Hi, for next year's toy range we want a small camera drone: four rotors, guards round them, for kids and parents who have never flown one. They will use it in living rooms and calm gardens, so it will bump into walls at walking pace and land hard. Plan on 200,000 a year. Factory cost should stay under $14 without the handset, and I'd rather simplify than go over.

With the guards on it has to fit a tray 275 x 250 mm and 60 mm deep, and weigh under 110 g ready to fly. I want 7 minutes of hovering from a single 3.7 V lithium cell, which is all that our shipping approval covers, so count on about 12 W in hover. At that voltage it should still have a quarter more lift than its own weight, or beginners will sink into the sofa. It should survive 15 N on its back, which covers a hard landing or a firm finger. In a slow bump the guards must keep the blades off the wall. It pairs with our 2.4 GHz handset, out to 50 m in the open, and sends live video to a phone over Wi-Fi.

A child should be able to swap the battery without tools and with less than a 20 N pull, but it must stay put in flight. It charges from the 5 V USB Micro-B lead in the box, in two hours at most. Propellers will get broken, so a parent needs to change one with a small screwdriver and see at once which kind goes where. I'd also like lights that show which end is the front. Processes and suppliers are up to you.

---

## What each rotor must do

I aim for 85 g. The pieces add up to more: shells, feet and light guides 36.2, motors 14, carriers 3, rotors 7, guards 10, electronics 9, battery 19, or about 98 g. That is inside the 110 g limit, and every figure below uses it. Each rotor then hovers at about 24 g of thrust and needs at least 31 g at full throttle.

A landing at 15 g gives 0.098 × 15 × 9.81 = 14.4 N, which agrees with the 15 N asked for.

## Large propellers from small motors

With 15 mm for the ring and 11 mm between rings, the craft is 2D + 41 long. The 250 mm tray would allow a 104 mm propeller. I take 90, which gives 221 mm and keeps the rings light.

| Choice | Taken | Alternative, and why it loses |
|---|---|---|
| Drive | Brushed 7 × 20 motor, 4:1 gears | Direct drive of the same propeller: 2.25/0.63 + 0.1 = 3.7 A against 1.2 A rated |
| Propeller | 90 mm | Direct-driven 55 mm: hover power grows by 90/55, to about 20 W |
| Motor type | Brushed | Brushless needs four three-phase controllers, against the cost aim |
| Arms | Fixed | The open craft fits the tray, so four hinges add mass, play and flexing leads for no target |
| Motor seat | Separate carrier | A seat in the ABS arm would creep round a hot motor |
| Battery | Cased, sliding | A bare pouch would have children pulling on its leads |

The gears have 11 and 44 teeth of module 0.3 at 8.25 mm centres. Torque at the rotor is 0.63 mN m/A × (current − 0.1 A) × 4 × 0.9:

- Hover needs 2.25 mN m, and 1.1 A gives 2.27.
- Full throttle needs about 3.2 at 8,700 rpm, and 1.45 A gives 3.06, so the true speed is about 1% lower.
- The 1.9 A limit gives 4.1, for speeding up.

Thrust goes with speed squared: 24 × (8,700/7,300)² = 34 g a rotor, or 1.4 times the weight in all.

The shaft runs in two bronze bushes, with a head under the lower one that takes the lift. The propeller is keyed to a flat on the gear's spigot, so neither the shaft nor the propeller's screw carries the drive torque.

## Arms that end in the belly

The lower arm halves are one piece with the lower shell. The foot's tip is 53.6 mm outboard of the arm's root, so 15 N shared by four feet bends each root with 3.75 × 53.6 = 201 N mm. A keel in each arm carries this into the belly, where ribs tie left to right.

A keel that ended at the outer lamp peg would leave the trough alone just beyond it, 27 mm from the foot's tip. There the trough has a section modulus of about 8 mm³: 3.75 × 27 / 8 = 13 MPa. If one foot takes the whole blow, this is four times as much, about 50 MPa, which is more than ABS bears unless the arm top takes its share. So the keel runs on to the foot's inner screw, which gives about 11.6 mm³ at that place: 15 × 27 / 11.6 = 35 MPa.

Two ribs of 0.9 mm stand beside the keel, from the lamp peg to the post at the arm's root. Next to that post, 45 mm from the foot's tip, keel and ribs have about 21 mm³: 15 × 45 / 21 = 32 MPa, where the keel alone would bear 43. ABS yields at about 40.

The motor stands upright in a vented polypropylene foot.

## Guards for a slow touch

Each side has two rings joined by a bridge. Three spokes hold the outboard part of each ring, and a fork that straddles a bar in the arm's top steadies it inboard. The blades' tips clear the 0.75 mm band by more than 5 mm, and the spokes pass about 3 mm below the blades. With spokes 3.2 mm deep at the collar, I estimate that 1 N from below would close that gap. Yet 1 N is only the craft's own weight, as when a child catches it by a ring. So the spokes are 4.4 mm deep there and taper to 2.2 at the ring, which makes them twice as stiff for 0.4 g in all. If a third of the give lies in ring and collar, 1 N takes 3 × (1/3 + 2/3 × 1/2) = 2 mm, and about 1.5 N closes the gap. A stiffer ring would cost more mass, so these guard against a touch and not a crash.

## A battery that a child can change

The 450 mAh cell lies in a case whose end is the tail cap. A sprung bar drops behind a 45° ridge on the case, and a pull on the cap cams it out. Two leaves press on the contacts from above, so they don't push the pack out.

Hover takes 3.7 A, of which Wi-Fi, lamps and boards draw 0.3 and the motors 4 × 1.1 × 2.6/3.4 = 3.4: 0.45/3.7 = 7.3 minutes to empty. With 0.08 ohm in cell and contacts that is 3.7 × (3.7 − 0.3) = 12.6 W. Full throttle takes about 6 A, and the 25C cell gives 11 A.

A charger in the cap works at 0.3 A, and its heat leaves through slots in the cap's floor. Its socket is reached only with the pack out.

## Boards and leads

The flight board lies on the battery bay, with its switch under the button. Four leads run in each arm and rise beside the bay: two to the motor, two to the lamps, green in front and red behind. Motors have two-way plugs and lamps three-way, so the two can't be confused. The radio's aerial is a 30 mm wire, a quarter wave at 2.4 GHz, under the plastic canopy. A bought Wi-Fi board over vents in the belly serves the camera.

## Pieces at 200,000 a year

At this volume moulds pay, so screws cut their own threads and most openings lie along the mould's draw.

| Pieces | Material | Process and what it asks |
|---|---|---|
| Lower shell, canopy, arm tops, cover, tray, bay, button, bezel | ABS | Moulded; skins 0.9, bay 1.05; slides only in lower shell and cover |
| Feet, propellers, guards | PP | Moulded; bends before it breaks; two slides for each foot's vents |
| Motor carriers | PA6-GF30 | Moulded; keeps its grip when hot |
| Pinions; main gears | PA6; acetal (POM) | Moulded, each with a pin gate on its upper end |
| Light guides, light pipe | PC | Moulded |
| Rotor shafts | Bolt steel 23MnB4 | Cold-headed, knurled, hardened, ground |
| Contacts | Phosphor bronze | Stamped, gold over nickel |
| Boards | FR4 | Etched and reflowed |
| Tapes, barometer pad | Foam | Die-cut |

Motors, bushes, cell, camera, Wi-Fi board, switch, connectors and 33 screws of 1.4 mm are bought.

## Building and repairing it

1. Camera, Wi-Fi board, light guides and lamp boards go into the lower shell.
2. Drives are built aside and set in the open arms; arm tops and feet close them.
3. The bay goes in with its board, and nine plugs are pushed home.
4. The canopy closes with four screws from below.
5. Guards snap on, then propellers. Changing a guard therefore means taking two propellers off.

One raised tick marks A propellers and their pods, two mark B. The ticks are small, so the A propellers and arm tops are also grey, and the B ones black.

## Check

| Target | Verdict |
|---|---|
| 275 × 250 × 60 mm | Met: 245 × 221 × 52 |
| Under 110 g | Met by the sum: 98 g, though 13 g over my own aim |
| 7 minutes, 12 W, one 3.7 V cell | Not shown: 12.6 W, and 7 minutes leaves only 4% in the cell, as the longer keels, their ribs and the deeper spokes weigh 1.1 g and cost 0.1 minute. It needs a larger cell and case, or less mass, and then a test |
| Lift 1.25 times the weight | Missed after 3 seconds: 1.4 calculated at 3.7 V, but only for 3 seconds at a time, as the rated 1.2 A, to which the motors are then held for 10, gives 2.49/2.25 = 1.1; less near the end of a charge. Holding 1.25 takes about 1.35 A, to which the processor's limit must rise. Motors rated for about 1.45 A, which bear the bursts as well, are still to be found and tested |
| 15 N on the back | To be tested, above all on one foot, where I calculate 35 MPa in the arm and ABS yields at about 40. What the notch adds where the keel steps up by the lamp peg is still to be worked out, and the step sloped if it governs |
| Blades off the wall | Not shown: 1.4 m/s brings 0.098 × 1.4²/2 = 0.1 J, or a mean of 19 N over the 5 mm to the blades. How far ring and spokes give inward must be worked out, and they must be stiffened if it is more; then to be tested, at walking pace |
| 50 m, handset and video | To be tested |
| Battery under 20 N, secure in flight | To be tested: I estimate 7 to 16 N, depending on friction |
| USB charge within 2 hours | To be tested: 0.45/0.3 = 1.5 hours, plus the taper at the end |
| Propeller change | Small screwdriver: met, one screw. Seen at once: to be tested with parents, as the ticks are only 2.4 × 0.5 mm and not coloured, and grey against black has to tell A from B |
| Lights for front and rear | To be tested: how well the lamps show through the tinted strips |
| 200,000 a year | Served by moulding, heading and stamping |
| $14 | Not costed: quotes must be summed before moulds are ordered; brushed motors, fixed arms and few slides serve it |

The motors' heat stays open. Full throttle exceeds the motors' 1.2 A rating, so it is for bursts. The processor ends a burst after 3 seconds and then holds each motor's mean current to 1.2 A for 10. On a full cell, at 1.75 A, a burst adds 3 × 0.55 × (1.75² − 1.2²) = 2.7 J to a winding, or some 17 K if it has 0.4 g of copper. If the stick is held up, bursts follow one another, and the winding's mean heat is (3 × 1.75² + 10 × 1.2²) / (13 × 1.2²) = 1.26 times that at the rating. With the limit raised to the 1.35 A that the lift asks for, the motors must be rated for √((3 × 1.75² + 10 × 1.35²) / 13) = 1.45 A. Tests of the motors' heat, with such repeated bursts, have to confirm the 3 seconds and the 10.

The button only tells the processor to stop; pulling the battery is the one hard disconnect. Should the processor hang, a child would have to reach between turning rotors, so the flight board carries a separate watchdog chip. If the processor's pulse fails for 0.1 second, the chip resets it, and the pull-downs switch all four motors off until the button is held again.

design.py (build123d, millimetres) builds the pieces and their assembly, and ends with product, the parts list, where each made piece names the folder of its shop programs. Its other words: bodies: what moves as one, the first standing still; joins: how the copies of a body hold; joints: a tree, each at 0 in the pose drawn; after: joints that move first; holds_by: the pair that keeps a setting, or hand, or load; flexible: thin and springy; stops: copies that meet at the end of a range; couples: gears, screws, belts and cables; cables: drawn only; order: each copy with the way it comes from, and how far; show: about six seconds of the product at work; comes_out: pulls right out; bends: pressed aside as the other moves; limbs: a latch, tab or flap that bends as part of its piece; yearly: how many are made in a year; spec: the ratings, loads, sizes and flows of such a product; drives: what moves each axis; balances: it walks, flies, swims or balances; tolerances: datums, sizes and fits that matter, by piece. Part 1 of 3:

FILE: design.py
"""Toy camera quadcopter with paired ring guards. +x is its right side, +y its nose."""
import functools
import math
from bisect import bisect
from itertools import accumulate

from build123d import *


# ---- Mouldings and screws
WALL, THIN, STOUT, DRAFT = 0.9, 0.9, 1.05, 1  # skins; ribs, bosses and flat walls; the battery bay; degrees
FOOT_WALL, BRIDGE_WALL, CARRIER_WALL = 0.75, 0.8, 0.85  # polypropylene and nylon fill thinner walls than ABS
GRIP, KNURL_GRIP, PLAY, ROOM = 0.04, 0.015, 0.1, 0.3  # on the diameter of a smooth and of a knurled press fit; at a seam; across several pieces
LEAD_IN = 0.3  # on pegs, spigots and sockets
SCREW_D, PILOT_D, CLEAR_D, HEAD_ROOM_D, BOSS_D = 1.4, 1.1, 1.6, 3.2, 3.2  # pan-head tapping screws 1.4
LONG_SCREW, SHORT_SCREW, WELL_D = 6, 4, HEAD_ROOM_D + 2 * THIN  # lengths; the boss round a sunk head

# ---- Rotors: side, end, hand (1 turns anticlockwise from above) and the angle of the blades
ROTOR_X, ROTOR_Y, ARM_ANGLE = 70, 58, 31
ROTORS = {"front left": (-1, 1, -1, 170), "front right": (1, 1, 1, -7), "rear right": (1, -1, -1, -125), "rear left": (-1, -1, 1, -8)}
TICKS, TICK_L, TICK_W, TICK_PITCH = {-1: 1, 1: 2}, 2.4, 0.5, 1.1  # one raised tick for the A and two for the B that pair each propeller with its pod

# ---- Fuselage: y, half width, crown, belly
SEAM, BELT, CAP_Y, NOSE_Y, NOSE_LEAN = 27, 3, -41, 59.4, 10  # the belt is the upright band over the seam
HULL = [(-47, 18.7, 46.4, 17), (-41, 19.4, 48.1, 15), (-25, 19.8, 50, 11.5), (0, 20, 51.5, 9), (25, 19.9, 50.6, 9), (40, 18.9, 48, 9),
        (48, 16.3, 44.4, 9.7), (54, 12.1, 39.2, 11.5), (57.5, 8.6, 34.9, 14.8), (60.5, 5, 30.6, 20.5)]
HULL_FULLNESS, TAIL = {1: 2.1, -1: 3.4}, (11.3, 0.65, 1)  # above and below the seam; the tail's length and bluntness in plan and height
BODY_SCREWS = [(x * side, y) for x, y in ((16.3, -38.3), (12.2, 33.4)) for side in (1, -1)]
BODY_SCREW_Z, EAR_T = 26, STOUT
BAY_PEGS = [(16.6, -35.2), (-12.2, 30.2)]  # beside two of the screw posts
GUSSET_X, TABS, TAB_H = 13.6, [(0, 19.1), (47, 15.6)], 2  # the ribs under the bay's front hoop; y and outer x of the tabs that locate the canopy
BELLY_VENT_XS, BELLY_VENT_YS, BELLY_VENT_L, BELLY_VENT_W = (-10.4, -7.4, -3, 0, 3, 7.4, 10.4), (13, -13), 18, 1.9  # air comes in under the Wi-Fi board and leaves under the battery
BUTTON_Y, BUTTON_D, BUTTON_RING, BUTTON_TOP, BUTTON_SLOPE, BUTTON_SEAT, BUTTON_TRAVEL = -16, 9.4, 3.2, 50.9, 4, 48.2, 0.25
SLIT_Y, SLIT_L, SLIT_W, SLIT_TOP, SLIT_SLOPE, SLIT_SEAT = -30.6, 11, 1.9, 49.4, 6, 46.6
LENS_Z, LENS_SEAT_Y, LENS_WALL, SCOOP_D, BEZEL_D, BEZEL_BORE, BARREL_D = 17.5, 56.4, 1.6, 12, 9.4, 7.6, 5.6
CAMERA_W, CAMERA_L, CAMERA_NEST = 6, 3.5, 2.6  # the camera's square body, and the depth of the ribs that hold it level

# ---- Arm, along its own x from the rotor axis: x, half width, ridge, underside, fullness of the arch
ARM_SEAM, DECK, ARM_ROOT_X = 29, 25, 17
ARM = [(-72, 6.2, 36.5, 22.4, 2), (-52, 6.2, 36.4, 22.4, 2), (-32, 6.1, 35.5, 22.6, 2.1), (-22, 6.3, 35.1, 22.6, 2.3), (-14, 7.5, 35.5, 22.4, 2.7),
       (-7, 10.3, 36.6, 22, 3.2), (1, 11.9, 36.9, 22, 3.3)]
TROUGH_FULLNESS, POD_TIP = 3.5, {1: (12.7, 1.15, 0.6), -1: (12.7, 1.15, 0.35)}
CROWN_R, CROWN_Z, CROWN_SLOPE, SLEEVE_HOLE_D = 8.3, 37.2, 40, 8
LEDGE_Z, LEDGE_FROM, LEDGE_A, LEDGE_B = 33, 1.8, 11.9, 10.3  # the step round the pod's tip, and the oval that it leaves
POCKET_Z, POCKETS = 30, [(3, 11, 2.1, 4), (3, -11, 2.1, 4), (13, 1.5, 4, 1.8), (13, -1.5, 4, 1.8)]  # for the guard's legs: x, y, length, width
POD_VENT_W, POD_VENTS = 1.1, [(180, 9.7, 13), (160, 9.7, 13), (200, 9.7, 13), (141, 9.8, 11.7), (219, 9.8, 11.7)]  # angle, from, to
SOCKET_X, SOCKET_L, SOCKET_W, SOCKET_BAR, DIMPLE_D, ARM_TICK = -48, 4, 3, 1.8, 1.1, (-17, 35.5)
CATCH_Z, GUARD_BARB = 31.6, 0.45  # the edge behind each side pocket, and how far a leg's barb reaches under it
KEEL_FROM, KEEL_STEP, KEEL_FLARE, TIE_TOPS, HAUNCH = -66.4, -63.4, -42, {1: 17.6, -1: 19}, 5  # the rib from a trough into the belly; the ribs that tie the front and the rear pair
KEEL_RISE, KEEL_TO, SIDE_RIB_Y = -34, -22, 2.7  # the keel rises beyond the lamp board and ends at the foot's inner screw; the ribs beside it
STRIP_END, STRIP_TOP, STRIP_T, STRIP_CORNER = -32, 31, 1.05, 0.9
LAMP_PEGS, PEG_D, LAMP_L, LAMP_W, LAMP_Z, LAMP_T = (-36.5, -50.5), 1.5, 18, 5.4, 28, 0.6
POST_Y, TIP_SCREW_X, TAIL_SCREW_X, POD_SCREW_Z, FOOT_SCREW_Z = 8.5, 8.5, -20, 34.6, 23.3
CARRIER_POSTS, FOOT_SCREWS, FOOT_SPIGOT = [(0, POST_Y), (0, -POST_Y)], [(TIP_SCREW_X, 0), (TAIL_SCREW_X, 0)], 0.6
ROOT_SCREW_X, ROOT_SCREW_Z, ROOT_SEAT, ROOT_POST_TOP = -56, 29, 30, 31  # the screw and spigot that close an arm at its root
CLIP_X, CLIP_Y, CLIP_D = -25, 3.2, 1.2  # two pins that nip the motor's leads against the trough's walls

# ---- Foot: z, inner end, outer end, half width, and how far the plan has become an oval
FOOT = [(0, -9.4, -7, 1.2, 1), (0.4, -10.4, -6, 2.2, 1), (1.5, -11.6, -4.7, 3.4, 1), (4, -12.8, -2.4, 4.6, 1), (8, -13.7, 0.4, 5.8, 1), (13, -15.4, 2.7, 7.5, 0.9),
        (18, -19.4, 6, 9.3, 0.6), (21, -24.2, 9.3, 10.2, 0.3), (DECK, -35, 13.2, 11.2, 0)]
FOOT_PLAN = [(13.2, 0), (12, 3.9), (8.7, 8.3), (4, 10.8), (-1, 11.1), (-7, 9.7), (-13, 7.3), (-19, 6.1), (-25.5, 5.6), (-32, 4.2), (-35, 0)]
FOOT_TAIL, FOOT_VENT_W, FOOT_VENTS = -27, 1.1, [(-3.8, 9, 16.5), (-6.4, 8, 19), (-9.8, 8.5, 19.5), (-12.2, 10.5, 18)]  # x, from z, to z

# ---- Drive
MODULE, PINION_TEETH, GEAR_TEETH, SHIFT, BACKLASH, PRESSURE_ANGLE = 0.3, 11, 44, 0.3, 0.05, 20
CENTRES, RATIO = MODULE * (PINION_TEETH + GEAR_TEETH) / 2, GEAR_TEETH / PINION_TEETH
MOTOR_D, MOTOR_L, MOTOR_SHAFT_D, MOTOR_SHAFT_L, MOTOR_Z = 7, 20, 1, 4.5, 29.5  # coreless motor 7 x 20
SEAT_L, SEAT_LAND, MOTOR_GRIP, BUSH_GRIP, PINION_GRIP = 6, 2.9, 0.07, 0.03, 0.05  # the motor's sleeve, and the straight length that grips; on the diameter
MOTOR_BAND, BUSH_BAND, HUB_BAND = [-0.05, 0.04], [-0.04, 0.03], [-0.035, 0.03]  # the limits of the moulded bores of these press fits
BUSH_BORE, BUSH_D, BUSH_L, TUBE_FOOT, TUBE_TOP = 1.5, 3, 2, 20, 30.5  # sintered bush 1.5 x 3 x 2
SHAFT_D, SHAFT_HEAD_D, SHAFT_HEAD_T, SHAFT_TOP, END_FLOAT = 1.46, 2.6, 0.6, 36.5, 0.3  # the wheel's bore bottoms on the shaft's end, which sets the float
KNURL_D, HUB_FOOT = 1.34, TUBE_TOP + PLAY + END_FLOAT / 2  # the wheel's seat is thinner, so that its knurl passes the bushes
GEAR_Z, GEAR_W, PINION_Z, PINION_W, POST_TOP = 31.2, 2, 30.6, 4.1, 33.7
SPIGOT_D, SPIGOT_FLAT, SPIGOT_FLAT_Z, SPIGOT_TOP = 3.6, 1.3, 38.5, 46

# ---- Propeller: x, height of the chord line over the axis, pitch, thickness
BLADE = [(0, 49, 0, 1.3), (5, 49, 12, 1.3), (11, 48.9, 19, 1), (22, 48.9, 20, 0.85), (34, 48.8, 19.5, 0.78), (46, 48.6, 18, 0.75)]
CAMBER = 0.008
BLADE_PLAN = [(8, 3.4), (43.9, 2.1), (44.3, -8.1), (12.3, -12), (4.5, -4.2)]  # leading edge, tip, trailing edge
SLEEVE_D, SLEEVE_FOOT, RECESS_D, HUB_WEB, BLADE_TICK_X = 6, 35.6, 3.8, 1, 5

# ---- Guard
RING_R, RING_FOOT_R, RING_TOP, RING_H, RING_T, RING_BOW, RING_RISE = 52.5, 50.6, 49, 7.7, 0.75, 0.25, 2.5  # the rings rise so many degrees toward nose and tail
SPOKE, SPOKE_ANGLE = [(10, 37.2), (44.5, 34.7), (50.8, 42.5)], 60  # radius and height of the centre line's ends and of its tangents' corner: it stays 3 under the blades, and rises beyond their tips
SPOKE_SECTIONS = [(1.8, 4.4), (1.6, 2.2)]  # width and depth at the collar and at the ring
COLLAR_Z, COLLAR_H, COLLAR_T = 35.8, 3.6, 1.1
BRIDGE_TOP_W, BRIDGE_FOOT_W, BUTTRESS_W, PRONG_T, PRONG_FOOT, SADDLE_Z = 9.5, 15.5, 18, 1.3, 32.6, 36.5

# ---- Battery and bay
CELL_W, CELL_L, CELL_T, CELL_Y, CELL_BOARD, TAPE_T, TAPE_W, TAPE_L, SWELL = 25, 40, 6.5, -10, 4, 0.5, 14, 24, 0.6
SLIDE_PLAY, CASE_HALF, CASE_NOSE, BATTERY_TRAVEL = 0.2, 14.1, 17, 64
CASE_RAMP, NOSE_CORNER, NOSE_BEVEL = (3, 1), 1.2, 0.8  # lead-ins under, beside and over the battery's nose
CASE_Z = SEAM + PLAY
TRAY_FLOOR = CASE_Z + THIN
CASE_ROOF = TRAY_FLOOR + TAPE_T + CELL_T + SWELL
CASE_TOP = CASE_ROOF + THIN
TRAY_HALF, TRAY_NOSE, TRAY_TAIL, TRAY_RIM = CASE_HALF - THIN - 0.15, CASE_NOSE - THIN - 0.15, -56.7, 1.2
HOOK_YS, HOOK_W, HOOK_Z, BARB = (-33, 12.4), 3, 34.1, 0.6
CASE_SCREW, CASE_SCREW_Z = (0, -38.5), CASE_Z + 1.3
BAY_HALF, BAY_ROOF, BAY_TAIL, BAY_STOP = CASE_HALF + SLIDE_PLAY, CASE_TOP + SLIDE_PLAY, -35.4, CASE_NOSE + PLAY / 2
BAY_TOP, RAIL_Z, RAIL_X, KERB_H, STRINGER = BAY_ROOF + STOUT, CASE_Z - STOUT, 11.5, 2.8, (7, 11)
HOOPS = [(-27.5, -24.5), (13.5, BAY_STOP + STOUT)]
GUSSET_Y, REST_L = BAY_STOP + STOUT / 2, 3  # the middle of the wall that stops the battery; the length of the rests under the flight board's nose
LATCH_ROOT, LATCH_Y, LATCH_STRAP, RIDGE_H, LATCH_LIFT = HOOPS[0][0], -38.3, 5.5, 1, 5
LATCH_IN, LATCH_OUT = 25, 45  # degrees; the two straps lift 0.8 with 3 N, and the battery leaves with 7 to 16 N at a friction of 0.2 to 0.6
CONTACT_X, CONTACT_W, STRIP, CONTACT_SCREW_Y = 7, 3.6, 0.3, 25.8
TOE_W, TOE_TAPER, TOE_CORNER = 2.4, (8, 9.2), 0.5  # the leaf's narrow end, which finds the battery's window; from and to how far from the screw it tapers
PAD_X, PAD_W, PAD_H, PAD_T, WINDOW_W = 6.3, 5, 7.4, 0.3, 4.4
FENCE_H, FENCE_FLARE = 0.9, 35  # round each contact; degrees of its lead-in
PAD_Y = TRAY_NOSE - PAD_W / 2
LEAF_BEND, LEAF_TOE, LEAF_R, LEAF_TOUCH, LEAF_FREE = 13, 53, 0.9, 0.04, 5  # free, the leaf stands so many degrees (0.85 at its heel) lower; it presses down with 2 N

# ---- Electronics
BOARD_W, BOARD_TAIL, BOARD_NOSE, BOARD_Z, BOARD_T = 24, -34, 21, 41.1, 0.8
BOARD_TOP = BOARD_Z + BOARD_T
BOARD_SCREWS, BOARD_PEGS = [(8.8, -24), (-8.8, 2)], [(-8.8, -24), (8.8, 2)]
SUPPLY_PADS, AERIAL_PAD = [(9.4, 18.8), (-9.4, 18.8)], (-5, -32.2)
LAMP_PADS, BAROMETER_AT = [(-4.8, 1.6), (-4.8, -1.6)], (6.2, -29.8)
PLUG_PITCH, PLUG_SOCKET, PLUG_H, PLUG_WIRE_Z = 1.2, (-2.5, 2, 1.4), 1.6, 1.1  # Pico-EZmate 1.2 connector; its socket from y, to y, height
ARM_PLUG_X, ARM_PLUG_YS, ARM_PLUG_STEP = 9, {1: 10.5, -1: -7}, 3
MOTOR_PLUGS, LAMP_PLUGS = ([(side * ARM_PLUG_X, ARM_PLUG_YS[end] + way * side * ARM_PLUG_STEP, side * 90) for side, end, _, _ in ROTORS.values()] for way in (-1, 1))  # x, y, turn
CAMERA_PLUG, CELL_PLUG = (0, 18.1, 180), (-6.4, 8.7, -90)
CHARGE_W, CHARGE_H, CHARGE_T, CHARGE_Y = 19, 12.5, 0.6, -42.7
USB_Y, USB_W, USB_H, USB_FRONT, USB_BACK = 2.75, 7.4, 2.4, -3.5, 1.5  # USB Micro-B receptacle
SWITCH_W, SWITCH_H, PLUNGER_D, PLUNGER_H, LED_H = 5.2, 1.2, 2, 0.4, 0.9
WIFI_W, WIFI_L, WIFI_Y, WIFI_Z = 18, 28, 7, 12.2
MOTOR_WIRE, LAMP_WIRE, SUPPLY_WIRE = 0.8, 0.6, 1.3
VOLTS = 3.7

LOW = (Align.CENTER, Align.CENTER, Align.MIN)
ALONG_Y = Plane(origin=(0, 0, 0), x_dir=(0, 1, 0), z_dir=(0, 0, 1))


# ======== Sketches and skins that several pieces share
def tan(degrees):
    return math.tan(math.radians(degrees))


def discs(z, d, places=((0, 0),)):
    with BuildSketch(Plane.XY.offset(z)) as sketch:
        with Locations(*places):
            Circle(d / 2)
    return sketch.sketch


def panels(z, *boxes):
    """Rectangles at height z, each given as x0, x1, y0, y1."""
    with BuildSketch(Plane.XY.offset(z)) as sketch:
        for x0, x1, y0, y1 in boxes:
            with Locations(((x0 + x1) / 2, (y0 + y1) / 2)):
                Rectangle(abs(x1 - x0), abs(y1 - y0))
    return sketch.sketch


def outline(plane, *corners):
    with BuildSketch(plane) as sketch:
        with BuildLine():
            Polyline(*corners, close=True)
        make_face()
    return sketch.sketch


def ticks(plane, hand):
    with BuildSketch(plane) as sketch:
        with GridLocations(TICK_PITCH, 0, TICKS[hand], 1):
            SlotOverall(TICK_L, TICK_W, rotation=90)
    return sketch.sketch


def pegs(z, d, places, length):
    """Locating pegs that stand on, or with a negative length hang from, height z."""
    with BuildPart() as part:
        extrude(discs(z, d, places), length)
        chamfer(part.edges().group_by(Axis.Z)[-1 if length > 0 else 0], LEAD_IN)
    return part.part


def arm_place(side, end):
    """An arm's own frame: the origin under the rotor, x outward along the arm."""
    return Location((side * ROTOR_X, end * ROTOR_Y, 0), (0, 0, math.degrees(math.atan2(end * tan(ARM_ANGLE), side))))


ARMS = [arm_place(side, end) for side, end, _, _ in ROTORS.values()]
ROOT_PLANE = Plane(arm_place(1, 1).inverse() * Plane.YZ.offset(ARM_ROOT_X).location)


def even(rows, count):
    """Rows at even steps, on curves that pass through the given rows and never overshoot them."""
    steps = [math.hypot(b[0] - a[0], max(abs(v - u) for u, v in zip(a[1:3], b[1:3]))) for a, b in zip(rows, rows[1:])]
    rates = [[(v - u) / h for u, v in zip(a, b)] for a, b, h in zip(rows, rows[1:], steps)]
    slopes = [rates[0], *([2 * p * q / (p + q) if p * q > 0 else 0 for p, q in zip(a, b)] for a, b in zip(rates, rates[1:])), rates[-1]]
    out = []
    for i in range(count):
        s, k = i * sum(steps) / (count - 1), 0
        while k < len(steps) - 1 and s > steps[k]:
            s, k = s - steps[k], k + 1
        t, h = s / steps[k], steps[k]
        out.append([(1 + 2 * t) * (1 - t) ** 2 * a + t * (1 - t) ** 2 * h * p + t * t * (3 - 2 * t) * b + t * t * (t - 1) * h * q
                    for a, b, p, q in zip(rows[k], rows[k + 1], slopes[k], slopes[k + 1])])
    return out


def steepness(rows, k, column):
    """How much wider than a wall is thick it lies across the rows, where that column slopes."""
    near = rows[max(k - 1, 0):k + 2]
    return max(math.hypot(1, (b[column] - a[column]) / (b[0] - a[0])) for a, b in zip(near, near[1:]))


def arch(x, half, high, fullness, base, draft=1.5, belt=0, flank=0, crown=0):
    """A half section across x, standing on (or hanging from) base. Fullness 2 is an ellipse, 4 nearly square. A belt is an upright band at its foot, which ends in a crease.
    With the wall's thickness at flank and crown it is the room inside, which reaches a little past the base."""
    lean = min(tan(draft) * abs(high), 0.6 * half)
    turns = [k * math.pi / 400 for k in range(401)]
    rise = [math.sin(t) ** (2 / fullness) if 0 < k < 400 else 0 for k, t in enumerate(turns)]
    fine = [Vector(x, (half - lean * r) * math.copysign(abs(math.cos(t)) ** (2 / fullness), math.cos(t)), base + high * r) for t, r in zip(turns, rise)]
    if flank:
        steps = [(b - a) * math.copysign(1, high) for a, b in zip(fine[:1] + fine, fine[1:] + fine[-1:])]
        fine = [point + Vector(0, -flank**2 * step.Z, crown**2 * step.Y) / math.hypot(flank * step.Z, crown * step.Y) for point, step in zip(fine, steps)]
        past = [Vector(0, way * lean, -high).normalized() * 0.4 for way in (1, -1)]
        fine = [fine[0] + past[0], *fine, fine[-1] + past[1]]
    run = [0, *accumulate((b - a).length for a, b in zip(fine, fine[1:]))]
    spots = [(bisect(run, s := run[-1] * k / 12) - 1, s) for k in range(1, 12)]
    points = [fine[0], *(fine[i] + (fine[i + 1] - fine[i]) * ((s - run[i]) / (run[i + 1] - run[i])) for i, s in spots), fine[-1]]
    ways = [Vector(0, -lean, way * high).normalized() * (run[-1] / 12) for way in (1, -1)]
    curve = Edge.make_spline(points, ways, parameters=list(range(13)), scale=False)
    if not belt:
        return Wire([curve, Edge.make_line(points[-1], points[0])])
    band = belt * math.tanh(high / 6)
    share = run[bisect(rise[:200], 1.07 * band / high)] / run[-1]
    dome, foot = curve.trim(share, 1 - share), half - band * tan(draft) * 0.7
    corners = [dome @ 1, Vector(x, -foot, base + band), points[-1], points[0], Vector(x, foot, base + band), dome @ 0]
    return Wire([dome, *(Edge.make_line(a, b) for a, b in zip(corners, corners[1:]))])


def half_body(rows, base, side, wall, dome, way, at=Plane.XY, belt=0):
    """A smooth half shell's solid through rows of x, half width, height and fullness, closed by a dome at its first (way -1) or last row. With a wall it is the room inside."""
    rows = [(*row, wall * steepness(rows, k, 1), wall * steepness(rows, k, 2)) for k, row in enumerate(rows)][::way]
    (x, half, high, n, flank, crown), (depth, plan, height) = rows[-1], dome
    rows += [(x + way * (depth - wall) * math.sqrt(1 - f * f), half * f**plan, high * f**height, n, flank * f**plan, crown * f**height)
             for f in (0.97, 0.93, 0.87, 0.8, 0.7, 0.6, 0.5, 0.4, 0.3, 0.2, 0.14)]
    rows = even(rows[::way], 32)
    return Solid.make_loft([at * arch(x, half, side * high, n, base, 1.5 * min(steepness(rows, k, 1), 4), belt, flank, crown) for k, (x, half, high, n, flank, crown) in enumerate(rows)])


@functools.cache
def hull(side, wall=0):
    """The fuselage above (1) or below (-1) its seam, with the flat on its nose."""
    rows = [(y, half, crown - SEAM if side > 0 else SEAM - belly, HULL_FULLNESS[side]) for y, half, crown, belly in HULL]
    with BuildPart() as body:
        add(half_body(rows, SEAM, side, wall, TAIL, -1, ALONG_Y, BELT if side > 0 and not wall else 0))
        split(bisect_by=Plane((0, NOSE_Y - wall, SEAM), z_dir=(0, -1, -side * tan(NOSE_LEAN))))
    return body.part


@functools.cache
def arm_body(side, wall=0):
    rows = [(x, half, ridge - ARM_SEAM, n) if side > 0 else (x, half, ARM_SEAM - under, TROUGH_FULLNESS) for x, half, ridge, under, n in ARM]
    return half_body(rows, ARM_SEAM, side, wall, POD_TIP[side], 1)


def oval(*levels):
    """A drafted body on the oval of a pod's ledge, through levels of height and growth."""
    return Solid.make_loft([Wire.make_ellipse(LEDGE_A + grow, LEDGE_B + grow, Plane.XY.offset(z)) for z, grow in levels], ruled=True)


def round_the_tip(foot, inset):
    """What lies round a pod's tip, from foot upward, outside its ledge's oval drawn in by inset."""
    with BuildPart() as part:
        extrude(panels(foot, (LEDGE_FROM - min(inset, 0.2), 16, -15, 15)), 10, taper=-DRAFT)
        add(oval(*[(z, (LEDGE_Z - z) * tan(DRAFT) - inset) for z in (ARM_SEAM - 2, LEDGE_Z + 12)]), mode=Mode.SUBTRACT)
    return part.part


def strip_side(grow=0):
    """The light strip, seen from the side of the arm."""
    with BuildSketch(Plane.XZ) as sketch:
        with Locations((STRIP_END + grow, (SEAM + STRIP_TOP + grow) / 2)):
            RectangleRounded(50, STRIP_TOP - SEAM + grow, STRIP_CORNER, align=(Align.MAX, Align.CENTER))
    return sketch.sketch


# ======== Fuselage
@functools.cache
def arm_gate(grow):
    """The arch in the canopy's side that an arm passes through."""
    _, half, ridge, _, fullness = ARM[0]
    with BuildPart() as gate:
        extrude(Face(arch(-72, half + grow, ridge - ARM_SEAM + grow, fullness, ARM_SEAM)), 24, dir=(1, 0, 0))
        extrude(panels(ARM_SEAM, (-72, -48, -half - grow, half + grow)), -4, taper=-DRAFT)
    return gate.part


def slit(z, grow=0):
    with BuildSketch(Plane.XY.offset(z)) as sketch:
        with Locations((0, SLIT_Y)):
            SlotOverall(SLIT_L + 2 * grow, SLIT_W + 2 * grow, rotation=90)
    return sketch.sketch


def make_canopy():
    with BuildPart() as room:
        add(hull(1, WALL))
        extrude(discs(SEAM + EAR_T, BOSS_D, BODY_SCREWS), 22, taper=-DRAFT / 2, mode=Mode.SUBTRACT)  # screw bosses
        extrude(discs(BUTTON_SEAT + ROOM, BUTTON_D + 2.4, [(0, BUTTON_Y)]), 4, mode=Mode.SUBTRACT)  # the button's guide
        extrude(panels(BUTTON_SEAT - 1.4, (-THIN / 2, THIN / 2, BUTTON_Y + BUTTON_D / 2 + 0.4, BUTTON_Y + BUTTON_D / 2 + 1.6)), 6, mode=Mode.SUBTRACT)  # keeps it from turning
        extrude(slit(SLIT_SEAT, THIN), 4, mode=Mode.SUBTRACT)  # the light pipe's sleeve
    with BuildPart() as canopy:
        add(hull(1))
        add(room.part, mode=Mode.SUBTRACT)
        split(bisect_by=Plane((0, CAP_Y, 0), z_dir=(0, 1, 0)))
        with Locations(*ARMS):
            add(arm_gate(PLAY), mode=Mode.SUBTRACT)
        extrude(discs(SEAM + EAR_T, PILOT_D + PLAY / 2, BODY_SCREWS), LONG_SCREW, taper=DRAFT * 0.6, mode=Mode.SUBTRACT)
        extrude(discs(SEAM + EAR_T, PILOT_D + 2 * LEAD_IN, BODY_SCREWS), LEAD_IN, taper=45, mode=Mode.SUBTRACT)
        extrude(discs(BUTTON_SEAT - 1, BUTTON_D + 0.4, [(0, BUTTON_Y)]), 6, mode=Mode.SUBTRACT)
        extrude(slit(SLIT_SEAT - 1), 6, mode=Mode.SUBTRACT)
        extrude(slit(SLIT_SEAT, LEAD_IN), 0.6, taper=30, mode=Mode.SUBTRACT)  # lead-in
    return canopy.part


@functools.cache
def trough(wall=0):
    """An arm's lower half, flat underneath where the foot sits; with a wall, its room."""
    with BuildPart() as body:
        add(arm_body(-1, wall))
        extrude(panels(DECK + wall, (FOOT_TAIL - wall, 20, -15, 15)), -5, mode=Mode.SUBTRACT)
        if not wall:
            extrude(strip_side(), 10, both=True, mode=Mode.SUBTRACT)
    return body.part


def lens_circle(y, d):
    with BuildSketch(Plane((0, y, LENS_Z), z_dir=(0, 1, 0))) as sketch:
        Circle(d / 2)
    return sketch.sketch


def body_screw_wells():
    with BuildPart() as wells:
        extrude(discs(BODY_SCREW_Z, HEAD_ROOM_D, BODY_SCREWS), -19, taper=-DRAFT / 2)
    return wells.part


def root_screw_well():
    with BuildPart() as well:
        extrude(discs(ROOT_SCREW_Z, HEAD_ROOM_D, [(ROOT_SCREW_X, 0)]), -8, taper=-DRAFT / 2)
    return well.part


def keel():
    """The rib that carries an arm's bending from the foot's inner screw into the belly; it passes under the lamp board and steps down under the battery's rails."""
    top = [(KEEL_FROM - 1, RAIL_Z), (KEEL_STEP, RAIL_Z), (KEEL_STEP + 0.1, SEAM + 1), (ROOT_SCREW_X - 3.5, ROOT_POST_TOP - 0.2), (ROOT_SCREW_X, ROOT_POST_TOP - 0.2), (ROOT_SCREW_X, SEAM), (KEEL_RISE, SEAM), (KEEL_RISE + 0.1, ARM_SEAM), (KEEL_TO + 1, ARM_SEAM)]
    flare = [(ROOT_SCREW_X, 1.2), (LAMP_PEGS[1] + 1, 1.1), (KEEL_FLARE, THIN / 2 - 0.1)]
    with BuildPart() as rib:
        extrude(panels(ROOT_POST_TOP, (KEEL_FROM, KEEL_TO, -THIN / 2, THIN / 2)), -24, taper=-DRAFT / 2)
        extrude(outline(Plane.XY.offset(SEAM), *flare, *[(x, -y) for x, y in flare[::-1]]), 6, dir=(0, 0, -1), taper=-DRAFT / 2)  # widest where the moment is greatest
        extrude(outline(Plane.XZ, *top, (top[-1][0], 0), (top[0][0], 0)), 2, both=True, mode=Mode.INTERSECT)
    return rib.part


def tie(end):
    """The rib across the belly between two keels; a haunch at each end takes the notch out of the corner."""
    (x, y, _), top = spot(arm_place(1, end), KEEL_FROM + 0.6, 0, 0), TIE_TOPS[end]
    side = [(x - HAUNCH - 2, top), (x - HAUNCH / 2 - 0.6, top + HAUNCH / 3), (x - 0.4, top + HAUNCH), (x + 1, top + HAUNCH), (x + 1, 0)]
    with BuildPart() as rib:
        extrude(panels(top + HAUNCH, (-x, x, y - THIN / 2, y + THIN / 2)), 8 - top - HAUNCH, taper=-DRAFT / 2)
        extrude(outline(Plane.XZ.offset(-y), *side, *[(-u, z) for u, z in side[::-1]]), 2, both=True, mode=Mode.INTERSECT)
    return rib.part


def trough_posts():
    """All that stands in a trough, and the two spigots under it that locate the foot."""
    lamp_pegs, root, tail = [(x, 0) for x in LAMP_PEGS], [(ROOT_SCREW_X, 0)], FOOT_SCREWS[1:]
    with BuildPart() as posts:
        add(keel())
        split(bisect_by=Plane.XY.offset(DECK))
        extrude(discs(SEAM, 2.6, lamp_pegs), -4, taper=-DRAFT)
        extrude(panels(SEAM, *[(ROOT_SCREW_X, LAMP_PEGS[0], y - THIN / 2, y + THIN / 2) for y in (SIDE_RIB_Y, -SIDE_RIB_Y)]), -4, taper=-DRAFT / 2)  # these help the keel where the lamp board keeps it low
        add(pegs(SEAM, PEG_D - PLAY, lamp_pegs, 3))
        extrude(discs(ROOT_POST_TOP, WELL_D, root), -8.1, taper=-DRAFT / 2)
        extrude(discs(ROOT_SEAT, BOSS_D + PLAY, root), 2, taper=-DRAFT, mode=Mode.SUBTRACT)  # these two sockets take the arm top's bosses
        extrude(discs(DECK + WALL, WELL_D, tail), 1, taper=DRAFT)
        extrude(discs(DECK + WALL, BOSS_D + PLAY, tail), 1, taper=-DRAFT, mode=Mode.SUBTRACT)
        add(pegs(DECK + WALL, CLIP_D, [(CLIP_X, CLIP_Y), (CLIP_X, -CLIP_Y)], 3))
        add(pegs(DECK, BOSS_D, FOOT_SCREWS, -FOOT_SPIGOT))
    return posts.part


def trough_holes():
    """For the motor with its leads, the shaft's tube, cooling air, the carrier's pegs and the screws."""
    with BuildPart() as holes:
        with BuildSketch(Plane.XY.offset(DECK - 1)):
            with Locations((-CENTRES, 0)):
                Circle(MOTOR_D / 2 + 2.7)
            SlotCenterToCenter(1, BUSH_D + 3)
            with Locations((5.1, 5.1), (5.1, -5.1)):
                Circle(2.7)
            with Locations(*FOOT_SCREWS):
                Circle(CLEAR_D / 2)
            with Locations(*CARRIER_POSTS):
                Circle(PEG_D / 2)
        extrude(amount=WALL + 1.2)
        add(root_screw_well())
        extrude(discs(ROOT_SCREW_Z, CLEAR_D, [(ROOT_SCREW_X, 0)]), 2)
    return holes.part


def make_lower_shell():
    seat, wall_y = SCOOP_D / 2 + 0.6, LENS_SEAT_Y - LENS_WALL
    with BuildPart() as bezel_seat:
        extrude(panels(LENS_Z + seat, (-seat, seat, wall_y, 62)), -16, taper=-DRAFT / 2)
        fillet(bezel_seat.edges().group_by(Axis.Z)[-1].filter_by(Axis.Y), seat - 0.5)
    with BuildPart() as camera_nest:  # two cheeks and two ledges keep the camera level
        x, back = CAMERA_W / 2 + 0.08, wall_y - CAMERA_NEST
        extrude(outline(Plane.XY.offset(LENS_Z + CAMERA_W / 2), (x, wall_y + 0.5), (x, back + 0.6), (x + 0.4, back), (x + THIN, back), (x + THIN, wall_y + 0.5)), 11, dir=(0, 0, -1), taper=-DRAFT / 2)
        extrude(panels(LENS_Z - CAMERA_W / 2 - PLAY / 2, (x - THIN, x + 0.2, back + 0.7, wall_y + 0.5)), -4, taper=-DRAFT / 2)
        mirror(about=Plane.YZ)
    with BuildPart() as room:
        add(hull(-1, WALL))
        with Locations(*ARMS):
            add(trough(WALL))
        extrude(discs(SEAM + 1, WELL_D, BODY_SCREWS), -21, taper=-DRAFT / 2, mode=Mode.SUBTRACT)  # screw posts
        extrude(discs(SEAM + 1, 2, BAY_PEGS), -21, taper=-DRAFT / 2, mode=Mode.SUBTRACT)
        extrude(panels(RAIL_Z, *[(side * GUSSET_X, side * 21, GUSSET_Y - WALL / 2, GUSSET_Y + WALL / 2) for side in (1, -1)]), -19, taper=-DRAFT / 2, mode=Mode.SUBTRACT)
        tabs = [(side * (x - 1.6), side * (x + 2), y - THIN / 2, y + THIN / 2) for y, x in TABS for side in (1, -1)]
        extrude(panels(SEAM + 1, *tabs), -19, taper=-DRAFT / 2, mode=Mode.SUBTRACT)
        with Locations(*ARMS):
            add(keel(), mode=Mode.SUBTRACT)
        add([tie(end) for end in TIE_TOPS], mode=Mode.SUBTRACT)
        extrude(panels(WIFI_Z - TAPE_T, *[(x - THIN / 2, x + THIN / 2, WIFI_Y - TAPE_L / 3, WIFI_Y + TAPE_L / 3) for x in (-5, 5)]), -4, mode=Mode.SUBTRACT)  # the Wi-Fi board's ribs
        add([bezel_seat.part, camera_nest.part], mode=Mode.SUBTRACT)
    with BuildPart() as shell:
        add(hull(-1))
        with Locations(*ARMS):
            add(trough())
        add(room.part, mode=Mode.SUBTRACT)
        with Locations(*ARMS):
            add(trough_posts())
            add(trough_holes(), mode=Mode.SUBTRACT)
        hoop = BAY_HALF + STOUT + PLAY + ROOM
        extrude(panels(RAIL_Z, (-hoop, hoop, *HOOPS[0])), 3, taper=-DRAFT, mode=Mode.SUBTRACT)  # the rear keels stand back from the bay's hoop
        for y, x in TABS:  # these lead the canopy onto the seam
            tab = [(x - 1.6, SEAM), (x, SEAM), (x - 0.05, SEAM + 0.8), (x - 0.8, SEAM + TAB_H), (x - 1.6, SEAM + TAB_H)]
            for side in (1, -1):
                extrude(outline(Plane.XZ.offset(-y), *[(side * u, z) for u, z in tab]), THIN / 2, both=True)
        add(pegs(SEAM, PEG_D - PLAY, BAY_PEGS, EAR_T + 0.8))
        with BuildSketch(Plane.XY.offset(WIFI_Z + 1)):
            with Locations(*[(x, y) for x in BELLY_VENT_XS for y in BELLY_VENT_YS]):
                SlotOverall(BELLY_VENT_L, BELLY_VENT_W, rotation=90)
        extrude(amount=-6, mode=Mode.SUBTRACT)
        add(body_screw_wells(), mode=Mode.SUBTRACT)
        extrude(discs(BODY_SCREW_Z, CLEAR_D, BODY_SCREWS), 2, mode=Mode.SUBTRACT)
        extrude(lens_circle(LENS_SEAT_Y, SCOOP_D - 1.5), 4, taper=-15, mode=Mode.SUBTRACT)
        extrude(lens_circle(wall_y - 0.4, BEZEL_BORE), 4, mode=Mode.SUBTRACT)
    return shell.part


def make_button():
    face = Plane((0, 0, BUTTON_TOP), x_dir=(1, 0, 0), z_dir=(0, -tan(BUTTON_SLOPE), 1))
    stem_foot = BOARD_TOP + SWITCH_H + PLUNGER_H
    with BuildPart() as room:
        extrude(discs(BUTTON_SEAT - 2, BUTTON_D - 2 * THIN), 6)
        split(bisect_by=face.offset(-1.2), keep=Keep.BOTTOM)
    with BuildPart() as button:
        extrude(discs(BUTTON_SEAT, BUTTON_D), 4, taper=DRAFT)
        split(bisect_by=face, keep=Keep.BOTTOM)
        fillet(button.faces().sort_by(Axis.Z)[-1].edges(), 0.3)
        extrude(discs(BUTTON_SEAT, BUTTON_D + 2), -THIN)  # flange
        extrude(panels(BUTTON_SEAT, (-THIN / 2 - 0.2, THIN / 2 + 0.2, BUTTON_D / 2 + 0.1, BUTTON_D)), -THIN, mode=Mode.SUBTRACT)  # notch for the canopy's key
        add(room.part, mode=Mode.SUBTRACT)
        extrude(discs(stem_foot, PLUNGER_D), BUTTON_TOP - stem_foot - 0.8, taper=-DRAFT)  # stem
        with BuildSketch(face):
            Circle(BUTTON_RING)
            Circle(BUTTON_RING - 0.5, mode=Mode.SUBTRACT)
            with Locations((0, -BUTTON_RING / 2)):
                Rectangle(BUTTON_RING - 0.4, BUTTON_RING + 1, mode=Mode.SUBTRACT)
                SlotOverall(BUTTON_RING + 0.4, 0.5, rotation=90)
        extrude(amount=0.2, both=True, mode=Mode.SUBTRACT)  # the open ring and bar in its face
    return button.part


def make_light_pipe():
    tail, nose, flange = SLIT_Y - SLIT_L / 2 - THIN, BUTTON_Y + BUTTON_D / 2 + 1.2, 1.2
    with BuildPart() as pipe:
        extrude(slit(SLIT_SEAT, GRIP / 2), 4)
        split(bisect_by=Plane((0, SLIT_Y, SLIT_TOP), z_dir=(0, -tan(SLIT_SLOPE), 1)), keep=Keep.BOTTOM)
        with BuildSketch(Plane.XY.offset(SLIT_SEAT)):
            with Locations((0, (tail + nose) / 2)):
                SlotOverall(nose - tail, PLUNGER_D + 0.3 + 2 * flange, rotation=90)
            with Locations((0, BUTTON_Y)):
                Circle(PLUNGER_D / 2 + 0.15, mode=Mode.SUBTRACT)
        extrude(amount=-flange)  # the flange runs on under the button, which it keeps in the canopy and guides by its stem
        extrude(discs(SLIT_SEAT - flange, 2, [(0, SLIT_Y)]), BOARD_TOP + LED_H + ROOM + flange - SLIT_SEAT, taper=DRAFT)  # reaches down to the lamp, so that it can't drop out
    return pipe.part


def make_camera_bezel():
    """Along z from the face that it seats on."""
    with BuildPart() as bezel:
        spigot, bore = (BEZEL_BORE - PLAY) / 2, (BARREL_D + PLAY) / 2
        revolve(outline(Plane.XZ, (bore, LEAD_IN - LENS_WALL), (bore + 0.2, -LENS_WALL), (spigot - 0.2, -LENS_WALL), (spigot, 0.3 - LENS_WALL), (spigot, 0), (BEZEL_D / 2, 0), (BEZEL_D / 2 - 0.1, 1.2),
                        (BEZEL_D / 2 - 0.5, 1.6), (bore + 0.6, 1.6), (bore, 0.8)), Axis.Z)
    return bezel.part


# ======== Arms
@functools.cache
def arm_top_body(wall=0):
    """An arm's upper half with the pod's crown and ledge; with a wall, its room."""
    with BuildPart() as body:
        add(arm_body(1, wall))
        extrude(discs(CROWN_Z - wall, 2 * (CROWN_R - 0.7 * wall)), -2, taper=-CROWN_SLOPE)
        add(round_the_tip(ARM_SEAM - 1 if wall else LEDGE_Z, wall), mode=Mode.SUBTRACT)
    return body.part


def pockets(z, inset=0, rows=POCKETS):
    with BuildSketch(Plane.XY.offset(z)) as sketch:
        for x, y, length, width in rows:
            with Locations((x, y)):
                Rectangle(length - 2 * inset, width - 2 * inset)
    return sketch.sketch


def catch_notches():
    """Open from below, behind the side pockets: the guard's barbs snap under their upper edge."""
    with BuildPart() as notches:
        extrude(panels(CATCH_Z, *[(x - length / 2, x + length / 2, math.copysign(POST_Y, y), math.copysign(LEDGE_B, y)) for x, y, length, _ in POCKETS[:2]]), ARM_SEAM - 0.2 - CATCH_Z, taper=-DRAFT)
    return notches.part


def pod_screw_wells():
    with BuildPart() as wells:
        extrude(discs(POD_SCREW_Z, HEAD_ROOM_D + 0.2, CARRIER_POSTS), 4, taper=-DRAFT)
    return wells.part


def pod_vents():
    with BuildPart() as vents:
        with BuildSketch(Plane.XY.offset(32)):
            for angle, start, end in POD_VENTS:
                with PolarLocations((start + end) / 2, 1, angle):
                    SlotOverall(end - start, POD_VENT_W)
        extrude(amount=6)
    return vents.part


def arm_top_posts():
    """Two bosses that plug into the trough and take its screws, and what holds the lamp board down."""
    with BuildPart() as posts:
        for x, foot, top in ((TAIL_SCREW_X, DECK + WALL, 34.55), (ROOT_SCREW_X, ROOT_SEAT, 35.85), (LAMP_PEGS[0], LAMP_Z + LAMP_T, 35.15)):
            r, bore = BOSS_D / 2, PEG_D / 2 if x in LAMP_PEGS else PILOT_D / 2
            across = Plane.XZ.shift_origin((x, 0, 0))
            revolve(outline(across, (bore + 0.2, foot), (r - LEAD_IN, foot), (r, foot + LEAD_IN), (r + (top - foot) * tan(DRAFT / 2), top), (0, top), (0, top - 1.1),
                            (bore - 0.04, top - 1.1), (bore, foot + LEAD_IN)), Axis(across.origin, (0, 0, 1)))
        extrude(panels(ROOT_POST_TOP + 1, (ROOT_SCREW_X + 1, SOCKET_X + SOCKET_L / 2 + 1, -THIN / 2, THIN / 2)), 3.7, taper=-DRAFT * 0.6)  # the web that braces the root's boss
        extrude(discs(LAMP_Z + LAMP_T, 1.4, [(LAMP_PEGS[1] - 1.8, 0)]), 7.1, taper=-DRAFT * 0.6)
    return posts.part

@functools.cache
def arm_top():
    with BuildPart() as room:
        add(arm_top_body(WALL))
        extrude(discs(POST_TOP, WELL_D + 0.2, CARRIER_POSTS), 4, mode=Mode.SUBTRACT)  # the carrier's seats
    with BuildPart() as leg_pockets:
        extrude(pockets(POCKET_Z), LEDGE_Z - POCKET_Z, taper=-DRAFT)
        add(oval((POCKET_Z - 1, 0.09), (LEDGE_Z + 1, 0.02)), mode=Mode.SUBTRACT)
    with BuildPart() as top:
        add(arm_top_body())
        add(room.part, mode=Mode.SUBTRACT)
        split(bisect_by=ROOT_PLANE)
        extrude(strip_side(), 10, both=True, mode=Mode.SUBTRACT)
        extrude(panels(ARM_SEAM - 1, (-80, STRIP_END - 2, -10, 10)), 2, mode=Mode.SUBTRACT)
        add(arm_top_posts())
        extrude(discs(CROWN_Z + 1, SLEEVE_HOLE_D), -4, mode=Mode.SUBTRACT)
        add(pod_screw_wells(), mode=Mode.SUBTRACT)
        extrude(discs(POD_SCREW_Z, CLEAR_D, CARRIER_POSTS), -2, mode=Mode.SUBTRACT)
        add(pod_vents(), mode=Mode.SUBTRACT)
        add(leg_pockets.part, mode=Mode.SUBTRACT)
        add(catch_notches(), mode=Mode.SUBTRACT)
        sockets = [(SOCKET_X - SOCKET_L / 2, SOCKET_X + SOCKET_L / 2, side * SOCKET_BAR / 2, side * (SOCKET_BAR / 2 + SOCKET_W)) for side in (1, -1)]
        extrude(panels(STRIP_TOP + 0.5, *sockets), 7, mode=Mode.SUBTRACT)  # for the guard's prongs
        extrude(discs(SADDLE_Z - 0.6, DIMPLE_D, [(SOCKET_X, 0)]), 1, mode=Mode.SUBTRACT)  # the dimple in the bar between them
    return top.part


def make_arm_top_b():
    with BuildPart() as top:
        add(arm_top())
        extrude(ticks(Plane((ARM_TICK[0], 0, ARM_TICK[1])), 1), -0.7)
    return top.part


def make_arm_top_a():
    with BuildPart() as top:
        add(arm_top())
        mirror(about=Plane.XZ, mode=Mode.REPLACE)
        extrude(ticks(Plane((ARM_TICK[0], 0, ARM_TICK[1])), -1), -0.7)
    return top.part


@functools.cache
def foot_body(wall=0):
    """The cup under a pod, which turns from the arm's plan into an oval; with a wall, its room."""
    rows = even(FOOT, 16)
    if wall:
        rows = [(z, a + wall * steepness(rows, k, 1), b - wall * steepness(rows, k, 2), half - wall * steepness(rows, k, 3), oval) for k, (z, a, b, half, oval) in enumerate(rows) if z > 1.5]
        rows = even([(wall, -9.2, -7.2, 1, 1), *rows, (DECK + 0.3, rows[-1][1] - 0.8, rows[-1][2] + 0.3, *rows[-1][3:])], 16)
    (_, inner, outer, widest, _), sections = FOOT[-1], []
    for z, a, b, half, oval in rows:
        side = []
        for k, (x, y) in enumerate(FOOT_PLAN):
            turn = math.pi * k / (len(FOOT_PLAN) - 1)
            along = (1 - oval) * (x - inner) / (outer - inner) + oval * (1 + math.cos(turn)) / 2
            narrow = wall * 0.7 * (1 - y / widest) if x < 0 < y else 0  # keeps the wall whole along the tail
            side.append((a + (b - a) * along, (1 - oval) * (half * y / widest - narrow) + oval * half * math.sin(turn)))
        ring = side + [(x, -y) for x, y in side[-2:0:-1]]
        sections.append(Wire([Edge.make_spline([Vector(x, y, z) for x, y in ring], periodic=True, parameters=list(range(len(ring) + 1)))]))
    with BuildPart() as body:
        add(Solid.make_loft(sections))
        split(bisect_by=Plane.YZ.offset(FOOT_TAIL + PLAY + wall))
    return body.part


def foot_screw_wells():
    with BuildPart() as wells:
        extrude(discs(FOOT_SCREW_Z, HEAD_ROOM_D, FOOT_SCREWS), -9, taper=-DRAFT / 2)
    return wells.part


def make_foot():
    with BuildPart() as room:
        add(foot_body(FOOT_WALL))
        extrude(discs(DECK + 1, HEAD_ROOM_D + 2 * FOOT_WALL, FOOT_SCREWS), -12, taper=-DRAFT / 2, mode=Mode.SUBTRACT)  # screw bosses
        ribs = [(way * (MOTOR_D / 2 - 0.8) - CENTRES, way * 9 - CENTRES, -FOOT_WALL / 2, FOOT_WALL / 2) for way in (1, -1)]
        extrude(panels(MOTOR_Z - MOTOR_L - ROOM, *ribs), -9, taper=-DRAFT * 0.6, mode=Mode.SUBTRACT)  # these keep the motor up in its seat
    with BuildPart() as foot:
        add(foot_body())
        add(room.part, mode=Mode.SUBTRACT)
        add(foot_screw_wells(), mode=Mode.SUBTRACT)
        extrude(discs(FOOT_SCREW_Z, CLEAR_D, FOOT_SCREWS), 2, mode=Mode.SUBTRACT)
        extrude(discs(DECK - FOOT_SPIGOT - PLAY, BOSS_D + PLAY, FOOT_SCREWS), 1, taper=-DRAFT, mode=Mode.SUBTRACT)  # these take the trough's spigots
        with BuildSketch(Plane.XZ.offset(7), Plane.XZ.offset(-7)):
            for x, low, high in FOOT_VENTS:
                with Locations((x, (low + high) / 2)):
                    SlotOverall(high - low, FOOT_VENT_W, rotation=90)
        extrude(amount=6, both=True, mode=Mode.SUBTRACT)
    return foot.part


@functools.cache
def make_light_guide_b():
    """Two strips in the arm's sides, tied by two bars that carry the lamp board."""
    half = ARM[2][1]
    with BuildPart() as guide:
        extrude(strip_side(-PLAY / 2), half, both=True)
        extrude(panels(SEAM - 1, (-90, 0, STRIP_T - half, half - STRIP_T)), 6, mode=Mode.SUBTRACT)
        chamfer([e for e in guide.edges().filter_by(Axis.X) if abs(e.center().Y) > half - 0.01 and e.center().Z > ARM_SEAM], 0.25)
        extrude(panels(SEAM, *[(x - 1.8, x + 1.8, 0.5 - half, half - 0.5) for x in LAMP_PEGS]), LAMP_Z - SEAM)
        extrude(discs(SEAM, PEG_D + 0.2, [(x, 0) for x in LAMP_PEGS]), LAMP_Z - SEAM, mode=Mode.SUBTRACT)
        split(bisect_by=ROOT_PLANE.offset(1))
    return guide.part


def make_light_guide_a():
    with BuildPart() as guide:
        add(make_light_guide_b())
        mirror(about=Plane.XZ, mode=Mode.REPLACE)
    return guide.part


# ======== Drives
def make_motor_carrier():
    tip, plate = FOOT_SCREWS[:1], TUBE_TOP - MOTOR_Z
    with BuildPart() as carrier:
        with BuildSketch(Plane.XY.offset(MOTOR_Z)):
            with Locations((-CENTRES, 0)):
                Circle(MOTOR_D / 2 + CARRIER_WALL)
            Circle(BUSH_D / 2 + CARRIER_WALL)
            Rectangle(2, 2 * POST_Y)
            Rectangle(2 * TIP_SCREW_X, 2)
            with Locations(*CARRIER_POSTS, *tip):
                Circle(BOSS_D / 2)
        extrude(amount=plate)
        extrude(discs(MOTOR_Z, MOTOR_D + 2 * CARRIER_WALL, [(-CENTRES, 0)]), -SEAT_L, taper=DRAFT / 2)  # motor sleeve
        extrude(discs(MOTOR_Z, BUSH_D + 2 * CARRIER_WALL), TUBE_FOOT - MOTOR_Z, taper=DRAFT / 2)  # shaft tube
        extrude(panels(MOTOR_Z, (-CENTRES, 0, -CARRIER_WALL / 2, CARRIER_WALL / 2)), 1 - SEAT_L, taper=DRAFT / 2)  # web between the two
        extrude(panels(MOTOR_Z, (-CARRIER_WALL / 2, CARRIER_WALL / 2, -POST_Y, POST_Y), (0, TIP_SCREW_X, -CARRIER_WALL / 2, CARRIER_WALL / 2)), -1.2)  # ribs
        extrude(discs(MOTOR_Z, BOSS_D, tip), DECK + WALL - MOTOR_Z, taper=DRAFT)  # three posts stand on the deck
        extrude(discs(MOTOR_Z, 2.4, CARRIER_POSTS), DECK + WALL - MOTOR_Z, taper=DRAFT)
        add(pegs(DECK + WALL, PEG_D - PLAY, CARRIER_POSTS, -WALL - LEAD_IN))
        extrude(discs(TUBE_TOP, BOSS_D, CARRIER_POSTS), POST_TOP - TUBE_TOP, taper=DRAFT)
        extrude(discs(GEAR_Z - 0.4, MODULE * (GEAR_TEETH + 2) + 0.4), 4, taper=-DRAFT, mode=Mode.SUBTRACT)  # room for the wheel
        extrude(discs(POD_SCREW_Z - SHORT_SCREW - 0.6, PILOT_D, CARRIER_POSTS), SHORT_SCREW, taper=-DRAFT * 0.6, mode=Mode.SUBTRACT)
        for way in (1, -1):
            extrude(discs(MOTOR_Z, PILOT_D, tip), 5 * way, taper=-DRAFT * 0.6, mode=Mode.SUBTRACT)
        mouth, land, r, tight = MOTOR_Z - SEAT_L, MOTOR_Z - SEAT_LAND, MOTOR_D / 2, (MOTOR_D - MOTOR_GRIP) / 2
        across = Plane.XZ.shift_origin((-CENTRES, 0, 0))
        revolve(outline(across, (0, mouth), (r + 0.25, mouth), (r + 0.06, mouth + 0.4), (r + 0.02, land - 0.3), (tight, land), (tight, MOTOR_Z), (0, MOTOR_Z)),
                Axis(across.origin, (0, 0, 1)), mode=Mode.SUBTRACT)  # seat of the 7 mm motor
        extrude(discs(MOTOR_Z, 4.8, [(-CENTRES, 0)]), plate, mode=Mode.SUBTRACT)  # the pinion passes the lip
        seat, bore, low, high = (BUSH_D - BUSH_GRIP) / 2, BUSH_BORE / 2 + 0.35, TUBE_FOOT + BUSH_L - PLAY, TUBE_TOP - BUSH_L + PLAY
        revolve(outline(Plane.XZ, (0, TUBE_FOOT), (seat + 0.2, TUBE_FOOT), (seat, TUBE_FOOT + 0.3), (seat, low), (bore + 0.1, low), (bore, high), (seat, high),
                        (seat, TUBE_TOP - 0.3), (seat + 0.2, TUBE_TOP), (0, TUBE_TOP)), Axis.Z, mode=Mode.SUBTRACT)  # seats of the 3 mm bushes
    return carrier.part


def teeth(z, count, shift):
    """An involute spur wheel with a tooth on +x."""
    angle, pitch = math.radians(PRESSURE_ANGLE), MODULE * count / 2
    base, tip, root = pitch * math.cos(angle), pitch + MODULE * (1 + shift), pitch - MODULE * (1.25 - shift)
    thick = MODULE * (math.pi / 2 + 2 * shift * math.tan(angle)) - BACKLASH / 2

    def flank(r, turn, side):
        roll = math.acos(min(base / r, 1))
        a = turn + side * (thick / 2 / pitch + math.tan(angle) - angle - math.tan(roll) + roll)
        return r * math.cos(a), r * math.sin(a)

    with BuildSketch(Plane.XY.offset(z)) as sketch:
        with BuildLine():
            for k in range(count):
                turn, radii = 2 * math.pi * k / count, (root, (root + tip) / 2, tip)
                ThreePointArc(*[flank(r, turn, -1) for r in radii])
                Line(flank(tip, turn, -1), flank(tip, turn, 1))
                ThreePointArc(*[flank(r, turn, 1) for r in radii[::-1]])
                Line(flank(root, turn, 1), flank(root, turn + 2 * math.pi / count, -1))
        make_face()
    return sketch.sketch


def make_main_gear():
    rim = MODULE * (GEAR_TEETH - 2.5) / 2 - 1
    with BuildPart() as gear:
        extrude(teeth(GEAR_Z, GEAR_TEETH, -SHIFT), GEAR_W)
        extrude(discs(GEAR_Z + 1, 2 * rim), GEAR_W, mode=Mode.SUBTRACT)
        with BuildSketch(Plane.XY.offset(GEAR_Z)):
            with PolarLocations(3.7, 6):
                Circle(1.25)
            Circle(SHAFT_D)
        extrude(amount=1, mode=Mode.SUBTRACT)  # leaves six spokes
        foot, top, bore = SPIGOT_D / 2, SPIGOT_D / 2 - (SPIGOT_TOP - GEAR_Z) * tan(DRAFT / 2), (KNURL_D - KNURL_GRIP) / 2
        revolve(outline(Plane.XZ, (0, SHAFT_TOP), (bore, SHAFT_TOP), (bore, HUB_FOOT + 0.4), (bore + 0.2, HUB_FOOT), (BUSH_D / 2, HUB_FOOT), (foot, GEAR_Z), (top, SPIGOT_TOP - 0.3),
                        (top - 0.15, SPIGOT_TOP), (0, SPIGOT_TOP)), Axis.Z)  # hub and spigot; the hub rests on the upper bush
        extrude(outline(Plane.XZ, (SPIGOT_FLAT + 0.07, SPIGOT_FLAT_Z), (3, SPIGOT_FLAT_Z), (3, SPIGOT_TOP), (SPIGOT_FLAT, SPIGOT_TOP)), 3, both=True, mode=Mode.SUBTRACT)  # drives the propeller
        extrude(discs(SPIGOT_TOP, PILOT_D), -SHORT_SCREW - 1, mode=Mode.SUBTRACT)
    return gear.part


def make_pinion():
    with BuildPart() as pinion:
        extrude(teeth(PINION_Z, PINION_TEETH, SHIFT), PINION_W)
        extrude(discs(PINION_Z, MOTOR_SHAFT_D - PINION_GRIP), MOTOR_Z + MOTOR_SHAFT_L - PINION_Z, mode=Mode.SUBTRACT)  # bottoms on the end of the motor's plain shaft
        extrude(discs(PINION_Z, MOTOR_SHAFT_D + 0.2), 0.3, taper=25, mode=Mode.SUBTRACT)  # lead-in
    return pinion.part


SHAFT_NECK = TUBE_FOOT - PLAY - END_FLOAT / 2
SHAFT_PROFILE = [(0, SHAFT_NECK - SHAFT_HEAD_T), (SHAFT_HEAD_D / 2 - 0.2, SHAFT_NECK - SHAFT_HEAD_T), (SHAFT_HEAD_D / 2, SHAFT_NECK - SHAFT_HEAD_T + 0.2), (SHAFT_HEAD_D / 2, SHAFT_NECK),
                 (SHAFT_D / 2, SHAFT_NECK), (SHAFT_D / 2, HUB_FOOT - 0.1), (KNURL_D / 2, HUB_FOOT + 0.1), (KNURL_D / 2, SHAFT_TOP - 0.4), (KNURL_D / 2 - 0.2, SHAFT_TOP), (0, SHAFT_TOP)]


def make_rotor_shaft():
    with BuildPart() as shaft:
        revolve(outline(Plane.XZ, *SHAFT_PROFILE), Axis.Z)
    return shaft.part


def make_bush():
    with BuildPart() as bush:
        Cylinder(BUSH_D / 2, BUSH_L, align=LOW)
        chamfer(bush.edges().filter_by(GeomType.CIRCLE), 0.1)
        Hole(BUSH_BORE / 2)
    return bush.part


def make_motor_can():
    with BuildPart() as can:
        extrude(discs(0, MOTOR_D), -MOTOR_L)
        fillet(can.edges().group_by(Axis.Z)[-1], 0.4)
        extrude(discs(0, 2.5), 0.5)  # nose of the front bearing
        extrude(discs(-MOTOR_L, MOTOR_D - 1), 0.4, mode=Mode.SUBTRACT)  # the brush cap lies inside the rim
        extrude(discs(0.5, MOTOR_SHAFT_D + 0.06), 1.5 - MOTOR_L, mode=Mode.SUBTRACT)
    return can.part


def make_motor_shaft():
    with BuildPart() as shaft:
        extrude(discs(MOTOR_SHAFT_L, MOTOR_SHAFT_D), 3 - MOTOR_L - MOTOR_SHAFT_L)
        chamfer(shaft.edges().group_by(Axis.Z)[-1], 0.1)
    return shaft.part


def blade_lines(reach):
    """From tip to tip: the x of each section, three points of its camber line, and its thickness."""
    rows = even([(-x, z, -pitch, t) for x, z, pitch, t in BLADE[:0:-1]] + BLADE, 25)
    return [(x, [(y, z + y * tan(pitch) - CAMBER * y * y) for y in (-reach, 0, reach)], t) for x, z, pitch, t in rows]


def spigot_socket(z):
    with BuildSketch(Plane.XY.offset(z)) as sketch:
        Circle(SPIGOT_D / 2 - 0.1)
        with Locations((SPIGOT_FLAT, 0)):  # wedges on the spigot's drafted flat, so that the drive has no play
            Rectangle(2, 5, align=(Align.MIN, Align.CENTER), mode=Mode.SUBTRACT)
    return sketch.sketch


@functools.cache
def propeller_body():
    sections = []
    for x, line, t in blade_lines(13):
        upper, lower = ([Vector(x, y, z + side * (t / 2 if y == 0 else 0.35)) for y, z in line] for side in (1, -1))
        sections.append(Face(Wire([Edge.make_spline(upper), Edge.make_line(upper[-1], lower[-1]), Edge.make_spline(lower[::-1]), Edge.make_line(lower[0], upper[0])])))
    with BuildPart() as propeller:
        loft(sections)
        with BuildSketch(Plane.XY.offset(SLEEVE_FOOT)) as plan:
            with BuildLine():
                Polyline(*BLADE_PLAN, *[(-x, -y) for x, y in BLADE_PLAN], close=True)
            make_face()
            fillet([v for v in plan.vertices() if abs(v.X) > 10], 1.3)
            fillet([v for v in plan.vertices() if abs(v.X) < 5], 3)
        extrude(amount=20, mode=Mode.INTERSECT)
        extrude(discs(BLADE[0][1], SLEEVE_D), SLEEVE_FOOT - BLADE[0][1], taper=DRAFT / 2)
        extrude(discs(SPIGOT_TOP + HUB_WEB, RECESS_D), 5, taper=-DRAFT, mode=Mode.SUBTRACT)
        extrude(discs(SPIGOT_TOP, CLEAR_D), HUB_WEB, mode=Mode.SUBTRACT)
        extrude(spigot_socket(SPIGOT_TOP), SPIGOT_FLAT_Z + 0.3 - SPIGOT_TOP, taper=-DRAFT / 2, mode=Mode.SUBTRACT)
        extrude(discs(SPIGOT_FLAT_Z + 0.3, SPIGOT_D), SLEEVE_FOOT - SPIGOT_FLAT_Z - 0.3, taper=-DRAFT, mode=Mode.SUBTRACT)
    return propeller.part


def blade_ticks(hand):
    _, z, pitch, thickness = BLADE[1]
    return ticks(Plane((BLADE_TICK_X, 0, z + thickness / 2 + 0.25), x_dir=(1, 0, 0), z_dir=(0, -hand * tan(pitch), 1)), hand)


def make_propeller_b():
    """Turns anticlockwise, seen from above."""
    with BuildPart() as propeller:
        add(propeller_body())
        extrude(blade_ticks(1), 0.6, dir=(0, 0, -1))
    return propeller.part


def make_propeller_a():
    """Turns clockwise, seen from above."""
    with BuildPart() as propeller:
        add(propeller_body())
        mirror(about=Plane.XZ, mode=Mode.REPLACE)
        extrude(blade_ticks(-1), 0.6, dir=(0, 0, -1))
    return propeller.part


# ======== Guards
RING_PLACE = Location((0, ROTOR_Y, RING_TOP), (RING_RISE, 0, 0)) * Location((0, 0, -RING_TOP))
COLLAR_PLACE = Location((0, ROTOR_Y, 0), (0, 0, ARM_ANGLE))
BRIDGE_TOP = RING_TOP - RING_R * tan(RING_RISE) - 0.2
